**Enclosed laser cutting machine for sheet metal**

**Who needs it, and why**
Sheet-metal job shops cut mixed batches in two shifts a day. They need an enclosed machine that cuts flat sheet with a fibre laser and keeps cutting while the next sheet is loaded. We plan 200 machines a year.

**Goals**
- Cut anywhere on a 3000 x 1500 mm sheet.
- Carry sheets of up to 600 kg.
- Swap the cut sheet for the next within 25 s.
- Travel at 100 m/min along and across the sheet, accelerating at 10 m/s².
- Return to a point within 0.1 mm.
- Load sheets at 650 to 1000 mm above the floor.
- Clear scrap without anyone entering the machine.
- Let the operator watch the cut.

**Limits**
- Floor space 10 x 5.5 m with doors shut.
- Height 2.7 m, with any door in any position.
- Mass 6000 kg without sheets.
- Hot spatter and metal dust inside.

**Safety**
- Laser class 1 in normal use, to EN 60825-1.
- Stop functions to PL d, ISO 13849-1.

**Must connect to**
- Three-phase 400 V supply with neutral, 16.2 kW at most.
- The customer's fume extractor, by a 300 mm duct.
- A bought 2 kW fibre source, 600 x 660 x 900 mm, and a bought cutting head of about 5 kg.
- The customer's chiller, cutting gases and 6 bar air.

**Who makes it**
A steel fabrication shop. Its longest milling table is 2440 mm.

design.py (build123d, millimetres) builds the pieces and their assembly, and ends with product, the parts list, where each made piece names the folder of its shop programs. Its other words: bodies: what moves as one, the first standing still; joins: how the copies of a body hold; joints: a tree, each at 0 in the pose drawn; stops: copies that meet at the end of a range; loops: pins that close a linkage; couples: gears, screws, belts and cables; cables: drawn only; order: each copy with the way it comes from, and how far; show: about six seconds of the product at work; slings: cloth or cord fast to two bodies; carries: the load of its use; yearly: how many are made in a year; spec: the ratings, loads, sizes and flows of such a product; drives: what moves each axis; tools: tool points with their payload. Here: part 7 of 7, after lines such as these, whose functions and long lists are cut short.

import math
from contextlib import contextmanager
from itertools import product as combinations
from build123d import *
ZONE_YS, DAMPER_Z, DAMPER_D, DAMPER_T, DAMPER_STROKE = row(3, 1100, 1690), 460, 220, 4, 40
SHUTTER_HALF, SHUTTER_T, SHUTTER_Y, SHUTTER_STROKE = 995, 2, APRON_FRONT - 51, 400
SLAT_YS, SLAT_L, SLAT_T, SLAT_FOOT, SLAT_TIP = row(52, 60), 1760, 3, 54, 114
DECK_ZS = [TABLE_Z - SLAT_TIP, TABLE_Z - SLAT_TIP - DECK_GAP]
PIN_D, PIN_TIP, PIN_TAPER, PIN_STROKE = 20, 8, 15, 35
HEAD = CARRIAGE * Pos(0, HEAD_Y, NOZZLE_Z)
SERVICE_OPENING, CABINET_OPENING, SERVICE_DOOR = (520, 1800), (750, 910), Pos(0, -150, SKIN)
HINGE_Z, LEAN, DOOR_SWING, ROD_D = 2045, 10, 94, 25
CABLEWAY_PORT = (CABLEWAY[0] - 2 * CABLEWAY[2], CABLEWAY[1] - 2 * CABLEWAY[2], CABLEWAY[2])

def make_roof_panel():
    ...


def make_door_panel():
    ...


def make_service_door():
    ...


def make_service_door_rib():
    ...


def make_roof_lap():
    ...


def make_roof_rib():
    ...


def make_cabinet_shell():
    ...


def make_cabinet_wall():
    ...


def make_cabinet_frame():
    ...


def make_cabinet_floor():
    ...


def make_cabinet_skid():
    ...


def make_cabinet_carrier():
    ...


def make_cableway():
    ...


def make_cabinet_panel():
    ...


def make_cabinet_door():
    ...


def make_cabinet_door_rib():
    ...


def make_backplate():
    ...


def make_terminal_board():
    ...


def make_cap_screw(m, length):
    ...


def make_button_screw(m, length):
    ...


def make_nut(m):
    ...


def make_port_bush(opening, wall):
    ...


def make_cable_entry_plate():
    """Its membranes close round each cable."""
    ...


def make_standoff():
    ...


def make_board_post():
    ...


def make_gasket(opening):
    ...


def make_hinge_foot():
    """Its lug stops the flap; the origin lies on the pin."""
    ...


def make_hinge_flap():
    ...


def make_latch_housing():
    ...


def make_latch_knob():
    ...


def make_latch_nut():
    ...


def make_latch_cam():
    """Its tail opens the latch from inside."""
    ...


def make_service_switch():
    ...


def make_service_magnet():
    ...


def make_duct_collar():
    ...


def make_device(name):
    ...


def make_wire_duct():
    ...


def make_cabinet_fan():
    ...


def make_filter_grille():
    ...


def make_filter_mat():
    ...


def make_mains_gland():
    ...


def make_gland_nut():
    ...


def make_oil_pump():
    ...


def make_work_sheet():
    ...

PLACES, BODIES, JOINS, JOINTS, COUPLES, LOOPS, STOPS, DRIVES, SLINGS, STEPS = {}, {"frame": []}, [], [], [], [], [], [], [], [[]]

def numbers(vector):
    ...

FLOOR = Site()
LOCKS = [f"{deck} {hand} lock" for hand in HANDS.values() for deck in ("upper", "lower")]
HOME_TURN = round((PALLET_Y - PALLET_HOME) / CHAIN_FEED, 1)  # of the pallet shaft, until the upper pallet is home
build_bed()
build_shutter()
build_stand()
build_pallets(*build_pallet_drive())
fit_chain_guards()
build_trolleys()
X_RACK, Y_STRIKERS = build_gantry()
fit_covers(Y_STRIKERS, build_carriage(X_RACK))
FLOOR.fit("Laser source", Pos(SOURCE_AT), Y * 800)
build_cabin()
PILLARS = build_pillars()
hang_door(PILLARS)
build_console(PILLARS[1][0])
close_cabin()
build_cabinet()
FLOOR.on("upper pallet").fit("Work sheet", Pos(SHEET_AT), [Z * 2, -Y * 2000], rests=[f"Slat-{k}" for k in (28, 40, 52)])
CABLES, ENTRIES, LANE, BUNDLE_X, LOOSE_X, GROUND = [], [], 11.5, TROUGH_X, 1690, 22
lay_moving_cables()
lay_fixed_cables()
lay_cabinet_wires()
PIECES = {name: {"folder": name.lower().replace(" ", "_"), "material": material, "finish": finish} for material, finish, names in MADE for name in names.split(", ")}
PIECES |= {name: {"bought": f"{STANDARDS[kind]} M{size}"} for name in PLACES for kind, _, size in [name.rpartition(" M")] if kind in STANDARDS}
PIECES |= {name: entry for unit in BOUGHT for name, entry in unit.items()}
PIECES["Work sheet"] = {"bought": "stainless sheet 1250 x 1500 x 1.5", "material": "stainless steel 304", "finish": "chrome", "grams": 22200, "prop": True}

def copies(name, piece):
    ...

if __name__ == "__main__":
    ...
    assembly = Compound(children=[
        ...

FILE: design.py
        *copies("Oil pump", make_oil_pump()),  # Oil pump
        *copies("Duct collar", make_duct_collar()),  # Duct collar
        *copies("Door panel", make_door_panel()),  # Door panel
        *copies("Service door", make_service_door()),  # Service door
        *copies("Service door rib", make_service_door_rib()),  # Service door rib
        *copies("Hinge foot", make_hinge_foot()),  # Hinge foot
        *copies("Hinge flap", make_hinge_flap()),  # Hinge flap
        *copies("Service door gasket", make_gasket(SERVICE_OPENING)),  # Service door gasket
        *copies("Latch housing", make_latch_housing()),  # Latch housing
        *copies("Latch knob", make_latch_knob()),  # Latch knob
        *copies("Latch nut", make_latch_nut()),  # Latch nut
        *copies("Latch cam", make_latch_cam()),  # Latch cam
        *copies("Thread lock screw M6x10", make_button_screw(6, 10)),  # Thread lock screw M6x10
        *copies("Service magnet", make_service_magnet()),  # Service magnet
        *copies("Service switch", make_service_switch()),  # Service switch
        *copies("Roof panel", make_roof_panel()),  # Roof panel
        *copies("Roof lap", make_roof_lap()),  # Roof lap
        *copies("Roof rib", make_roof_rib()),  # Roof rib
        *copies("Cabinet shell", make_cabinet_shell()),  # Cabinet shell
        *copies("Cabinet wall", make_cabinet_wall()),  # Cabinet wall
        *copies("Cabinet floor", make_cabinet_floor()),  # Cabinet floor
        *copies("Cabinet skid", make_cabinet_skid()),  # Cabinet skid
        *copies("Cabinet carrier", make_cabinet_carrier()),  # Cabinet carrier
        *copies("Cabinet frame", make_cabinet_frame()),  # Cabinet frame
        *copies("Cableway", make_cableway()),  # Cableway
        *copies("Cableway bush", make_port_bush(CABLEWAY_PORT, 6)),  # Cableway bush
        *copies("Cable entry plate", make_cable_entry_plate()),  # Cable entry plate
        *copies("Cabinet panel", make_cabinet_panel()),  # Cabinet panel
        *copies("Backplate", make_backplate()),  # Backplate
        *copies("Servo drive", make_device("Servo drive")),  # Servo drive
        *copies("Z servo drive", make_device("Z servo drive")),  # Z servo drive
        *copies("Pallet inverter", make_device("Pallet inverter")),  # Pallet inverter
        *copies("Height controller", make_device("Height controller")),  # Height controller
        *copies("Controller", make_device("Controller")),  # Controller
        *copies("Power supply", make_device("Power supply")),  # Power supply
        *copies("Safety relay", make_device("Safety relay")),  # Safety relay
        *copies("Contactor", make_device("Contactor")),  # Contactor
        *copies("IO module", make_device("IO module")),  # IO module
        *copies("Breaker row", make_device("Breaker row")),  # Breaker row
        *copies("Mains filter", make_device("Mains filter")),  # Mains filter
        *copies("Relay row", make_device("Relay row")),  # Relay row
        *copies("Terminal row", make_device("Terminal row")),  # Terminal row
        *copies("Wire duct", make_wire_duct()),  # Wire duct
        *copies("Button screw M4x6", make_button_screw(4, 6)),  # Button screw M4x6
        *copies("Standoff", make_standoff()),  # Standoff
        *copies("Terminal board", make_terminal_board()),  # Terminal board
        *copies("Board post", make_board_post()),  # Board post
        *copies("Cap screw M3x6", make_cap_screw(3, 6)),  # Cap screw M3x6
        *copies("Button screw M5x16", make_button_screw(5, 16)),  # Button screw M5x16
        *copies("Mains gland", make_mains_gland()),  # Mains gland
        *copies("Gland nut", make_gland_nut()),  # Gland nut
        *copies("Cabinet door", make_cabinet_door()),  # Cabinet door
        *copies("Cabinet door rib", make_cabinet_door_rib()),  # Cabinet door rib
        *copies("Cabinet door gasket", make_gasket(CABINET_OPENING)),  # Cabinet door gasket
        *copies("Cabinet fan", make_cabinet_fan()),  # Cabinet fan

        *copies("Filter grille", make_filter_grille()),  # Filter grille
        *copies("Filter mat", make_filter_mat()),  # Filter mat
        *copies("Cap screw M4x25", make_cap_screw(4, 25)),  # Cap screw M4x25
        *copies("Nut M4", make_nut(4)),  # Nut M4
        *copies("Work sheet", make_work_sheet()),  # Work sheet
    ])

product = {
    "name": "Fibre laser cutting gantry machine",
    "yearly": 200,
    "pieces": PIECES,
    "bodies": BODIES,
    "joins": JOINS,
    "joints": JOINTS,
    "stops": STOPS,
    "loops": LOOPS,
    "couples": COUPLES,
    "slings": SLINGS,
    "drives": DRIVES,
    "tools": [{"on": "Nozzle-1", "at": numbers(HEAD.position), "payload_kg": 0}],
    # 3 x 400 V with neutral, 63 A: gland, terminal row, main switch in its box, breaker row.
    #   32 A breaker: laser source, 6.5 kW. 6 A breaker: one phase and neutral, 230 V, for the power supply.
    #   20 A breaker: filter and two contactors in series, then three 1.5 kW servo drives (right Y, left Y, X; 5.4 A, 14 A peak)
    #   and the pallet inverter (2.4 A, with the brake's output). One phase behind the contactors, a second 6 A breaker and the neutral
    #   give 230 V to the 400 W Z drive (2.8 A, 9.3 A peak, with the brake's output).
    #   Each servo has an orange motor cable and a green encoder cable to its own drive; the Z brake shares the motor cable.
    # 24 V, 14.6 A from the power supply, of which 8.4 A are drawn, and 11.5 A as the oil pump starts: controller 1.7 A, monitor 1.05 A,
    #   focus motor 1 A, oil pump 0.85 A, valves 0.85 A, height controller 0.45 A, contactors 0.4 A, gas regulator 0.35 A, cameras 0.35 A,
    #   Z brake 0.3 A, fan 0.25 A, and safety relay, IO module, relays and switches 0.85 A. The relay row starts the extractor.
    #   Limit, slow-down, home, flow and gas pressure switches end on the terminal board; gas valves, damper valves and oil pump hang on its outputs.
    #   The IO module reads the locks' switches, works the valves of shutter and locks, and sets the gas regulator.
    # The safety relay reads, on two channels each: the four stop buttons in series, the two door switches, the service door's switch, the trolleys' switch, the two switches
    #   of the shutter and the exchange button; and the contactors' mirror contacts. Its own two contacts go straight to the source's interlock.
    #   A stop button, an open door or a drawn trolley cuts the beam at once; the drives brake under power, and 0.3 s later lose torque and both contactors.
    #   Unless the shutter is up, the beam stays off and X, Y and Z have no torque.
    #   The pallet inverter has torque only while the exchange button on the pillar is held, in sight of the pallets.
    #   A contact of the safety relay lies in the common lead of the shutter's 5/3 valve: the shutter moves only while that button is held,
    #   and stands when it is let go. Once it is up, its two switches keep that contact shut.
    # Earth: from the terminal row to bed, cabin frame, right pillar, service panel, cabinet and cabinet door; to motors and source in their cables.
    "cables": CABLES,
    "order": STEPS[0],
    "carries": [{"on": [f"Slat-{deck * len(SLAT_YS) + k + 1}" for k in range(len(SLAT_YS))], "newtons": 5900} for deck in range(len(DECK_ZS))],
    "show": [
        {"move": {"z": 100, "x": -450, "y": 1100}, "seconds": 0.6},
        {"move": {"pallet shaft": HOME_TURN}, "seconds": 1.2},
        {"move": {"shutter": SHUTTER_STROKE} | {lock: PIN_STROKE for lock in LOCKS}, "seconds": 0.4},
        {"move": {"z": -10, "focus": -5, "damper 1": DAMPER_STROKE}, "seconds": 0.4},
        {"move": {"x": 350}, "seconds": 0.6, "steady": True},
        {"move": {"y": 2000, "damper 2": DAMPER_STROKE}, "seconds": 0.6, "steady": True},
        {"move": {"x": -450}, "seconds": 0.6, "steady": True},
        {"move": {"y": 1100, "damper 2": 0}, "seconds": 0.6, "steady": True},
        {"move": {"z": 100, "focus": 0, "damper 1": 0}, "seconds": 0.3},
        {"move": {"x": 0, "y": 0, "door": DOOR_SWING}, "seconds": 1},
    ],
    "spec": {"grams": 5250000, "volts": 400, "watts": 16200},
}
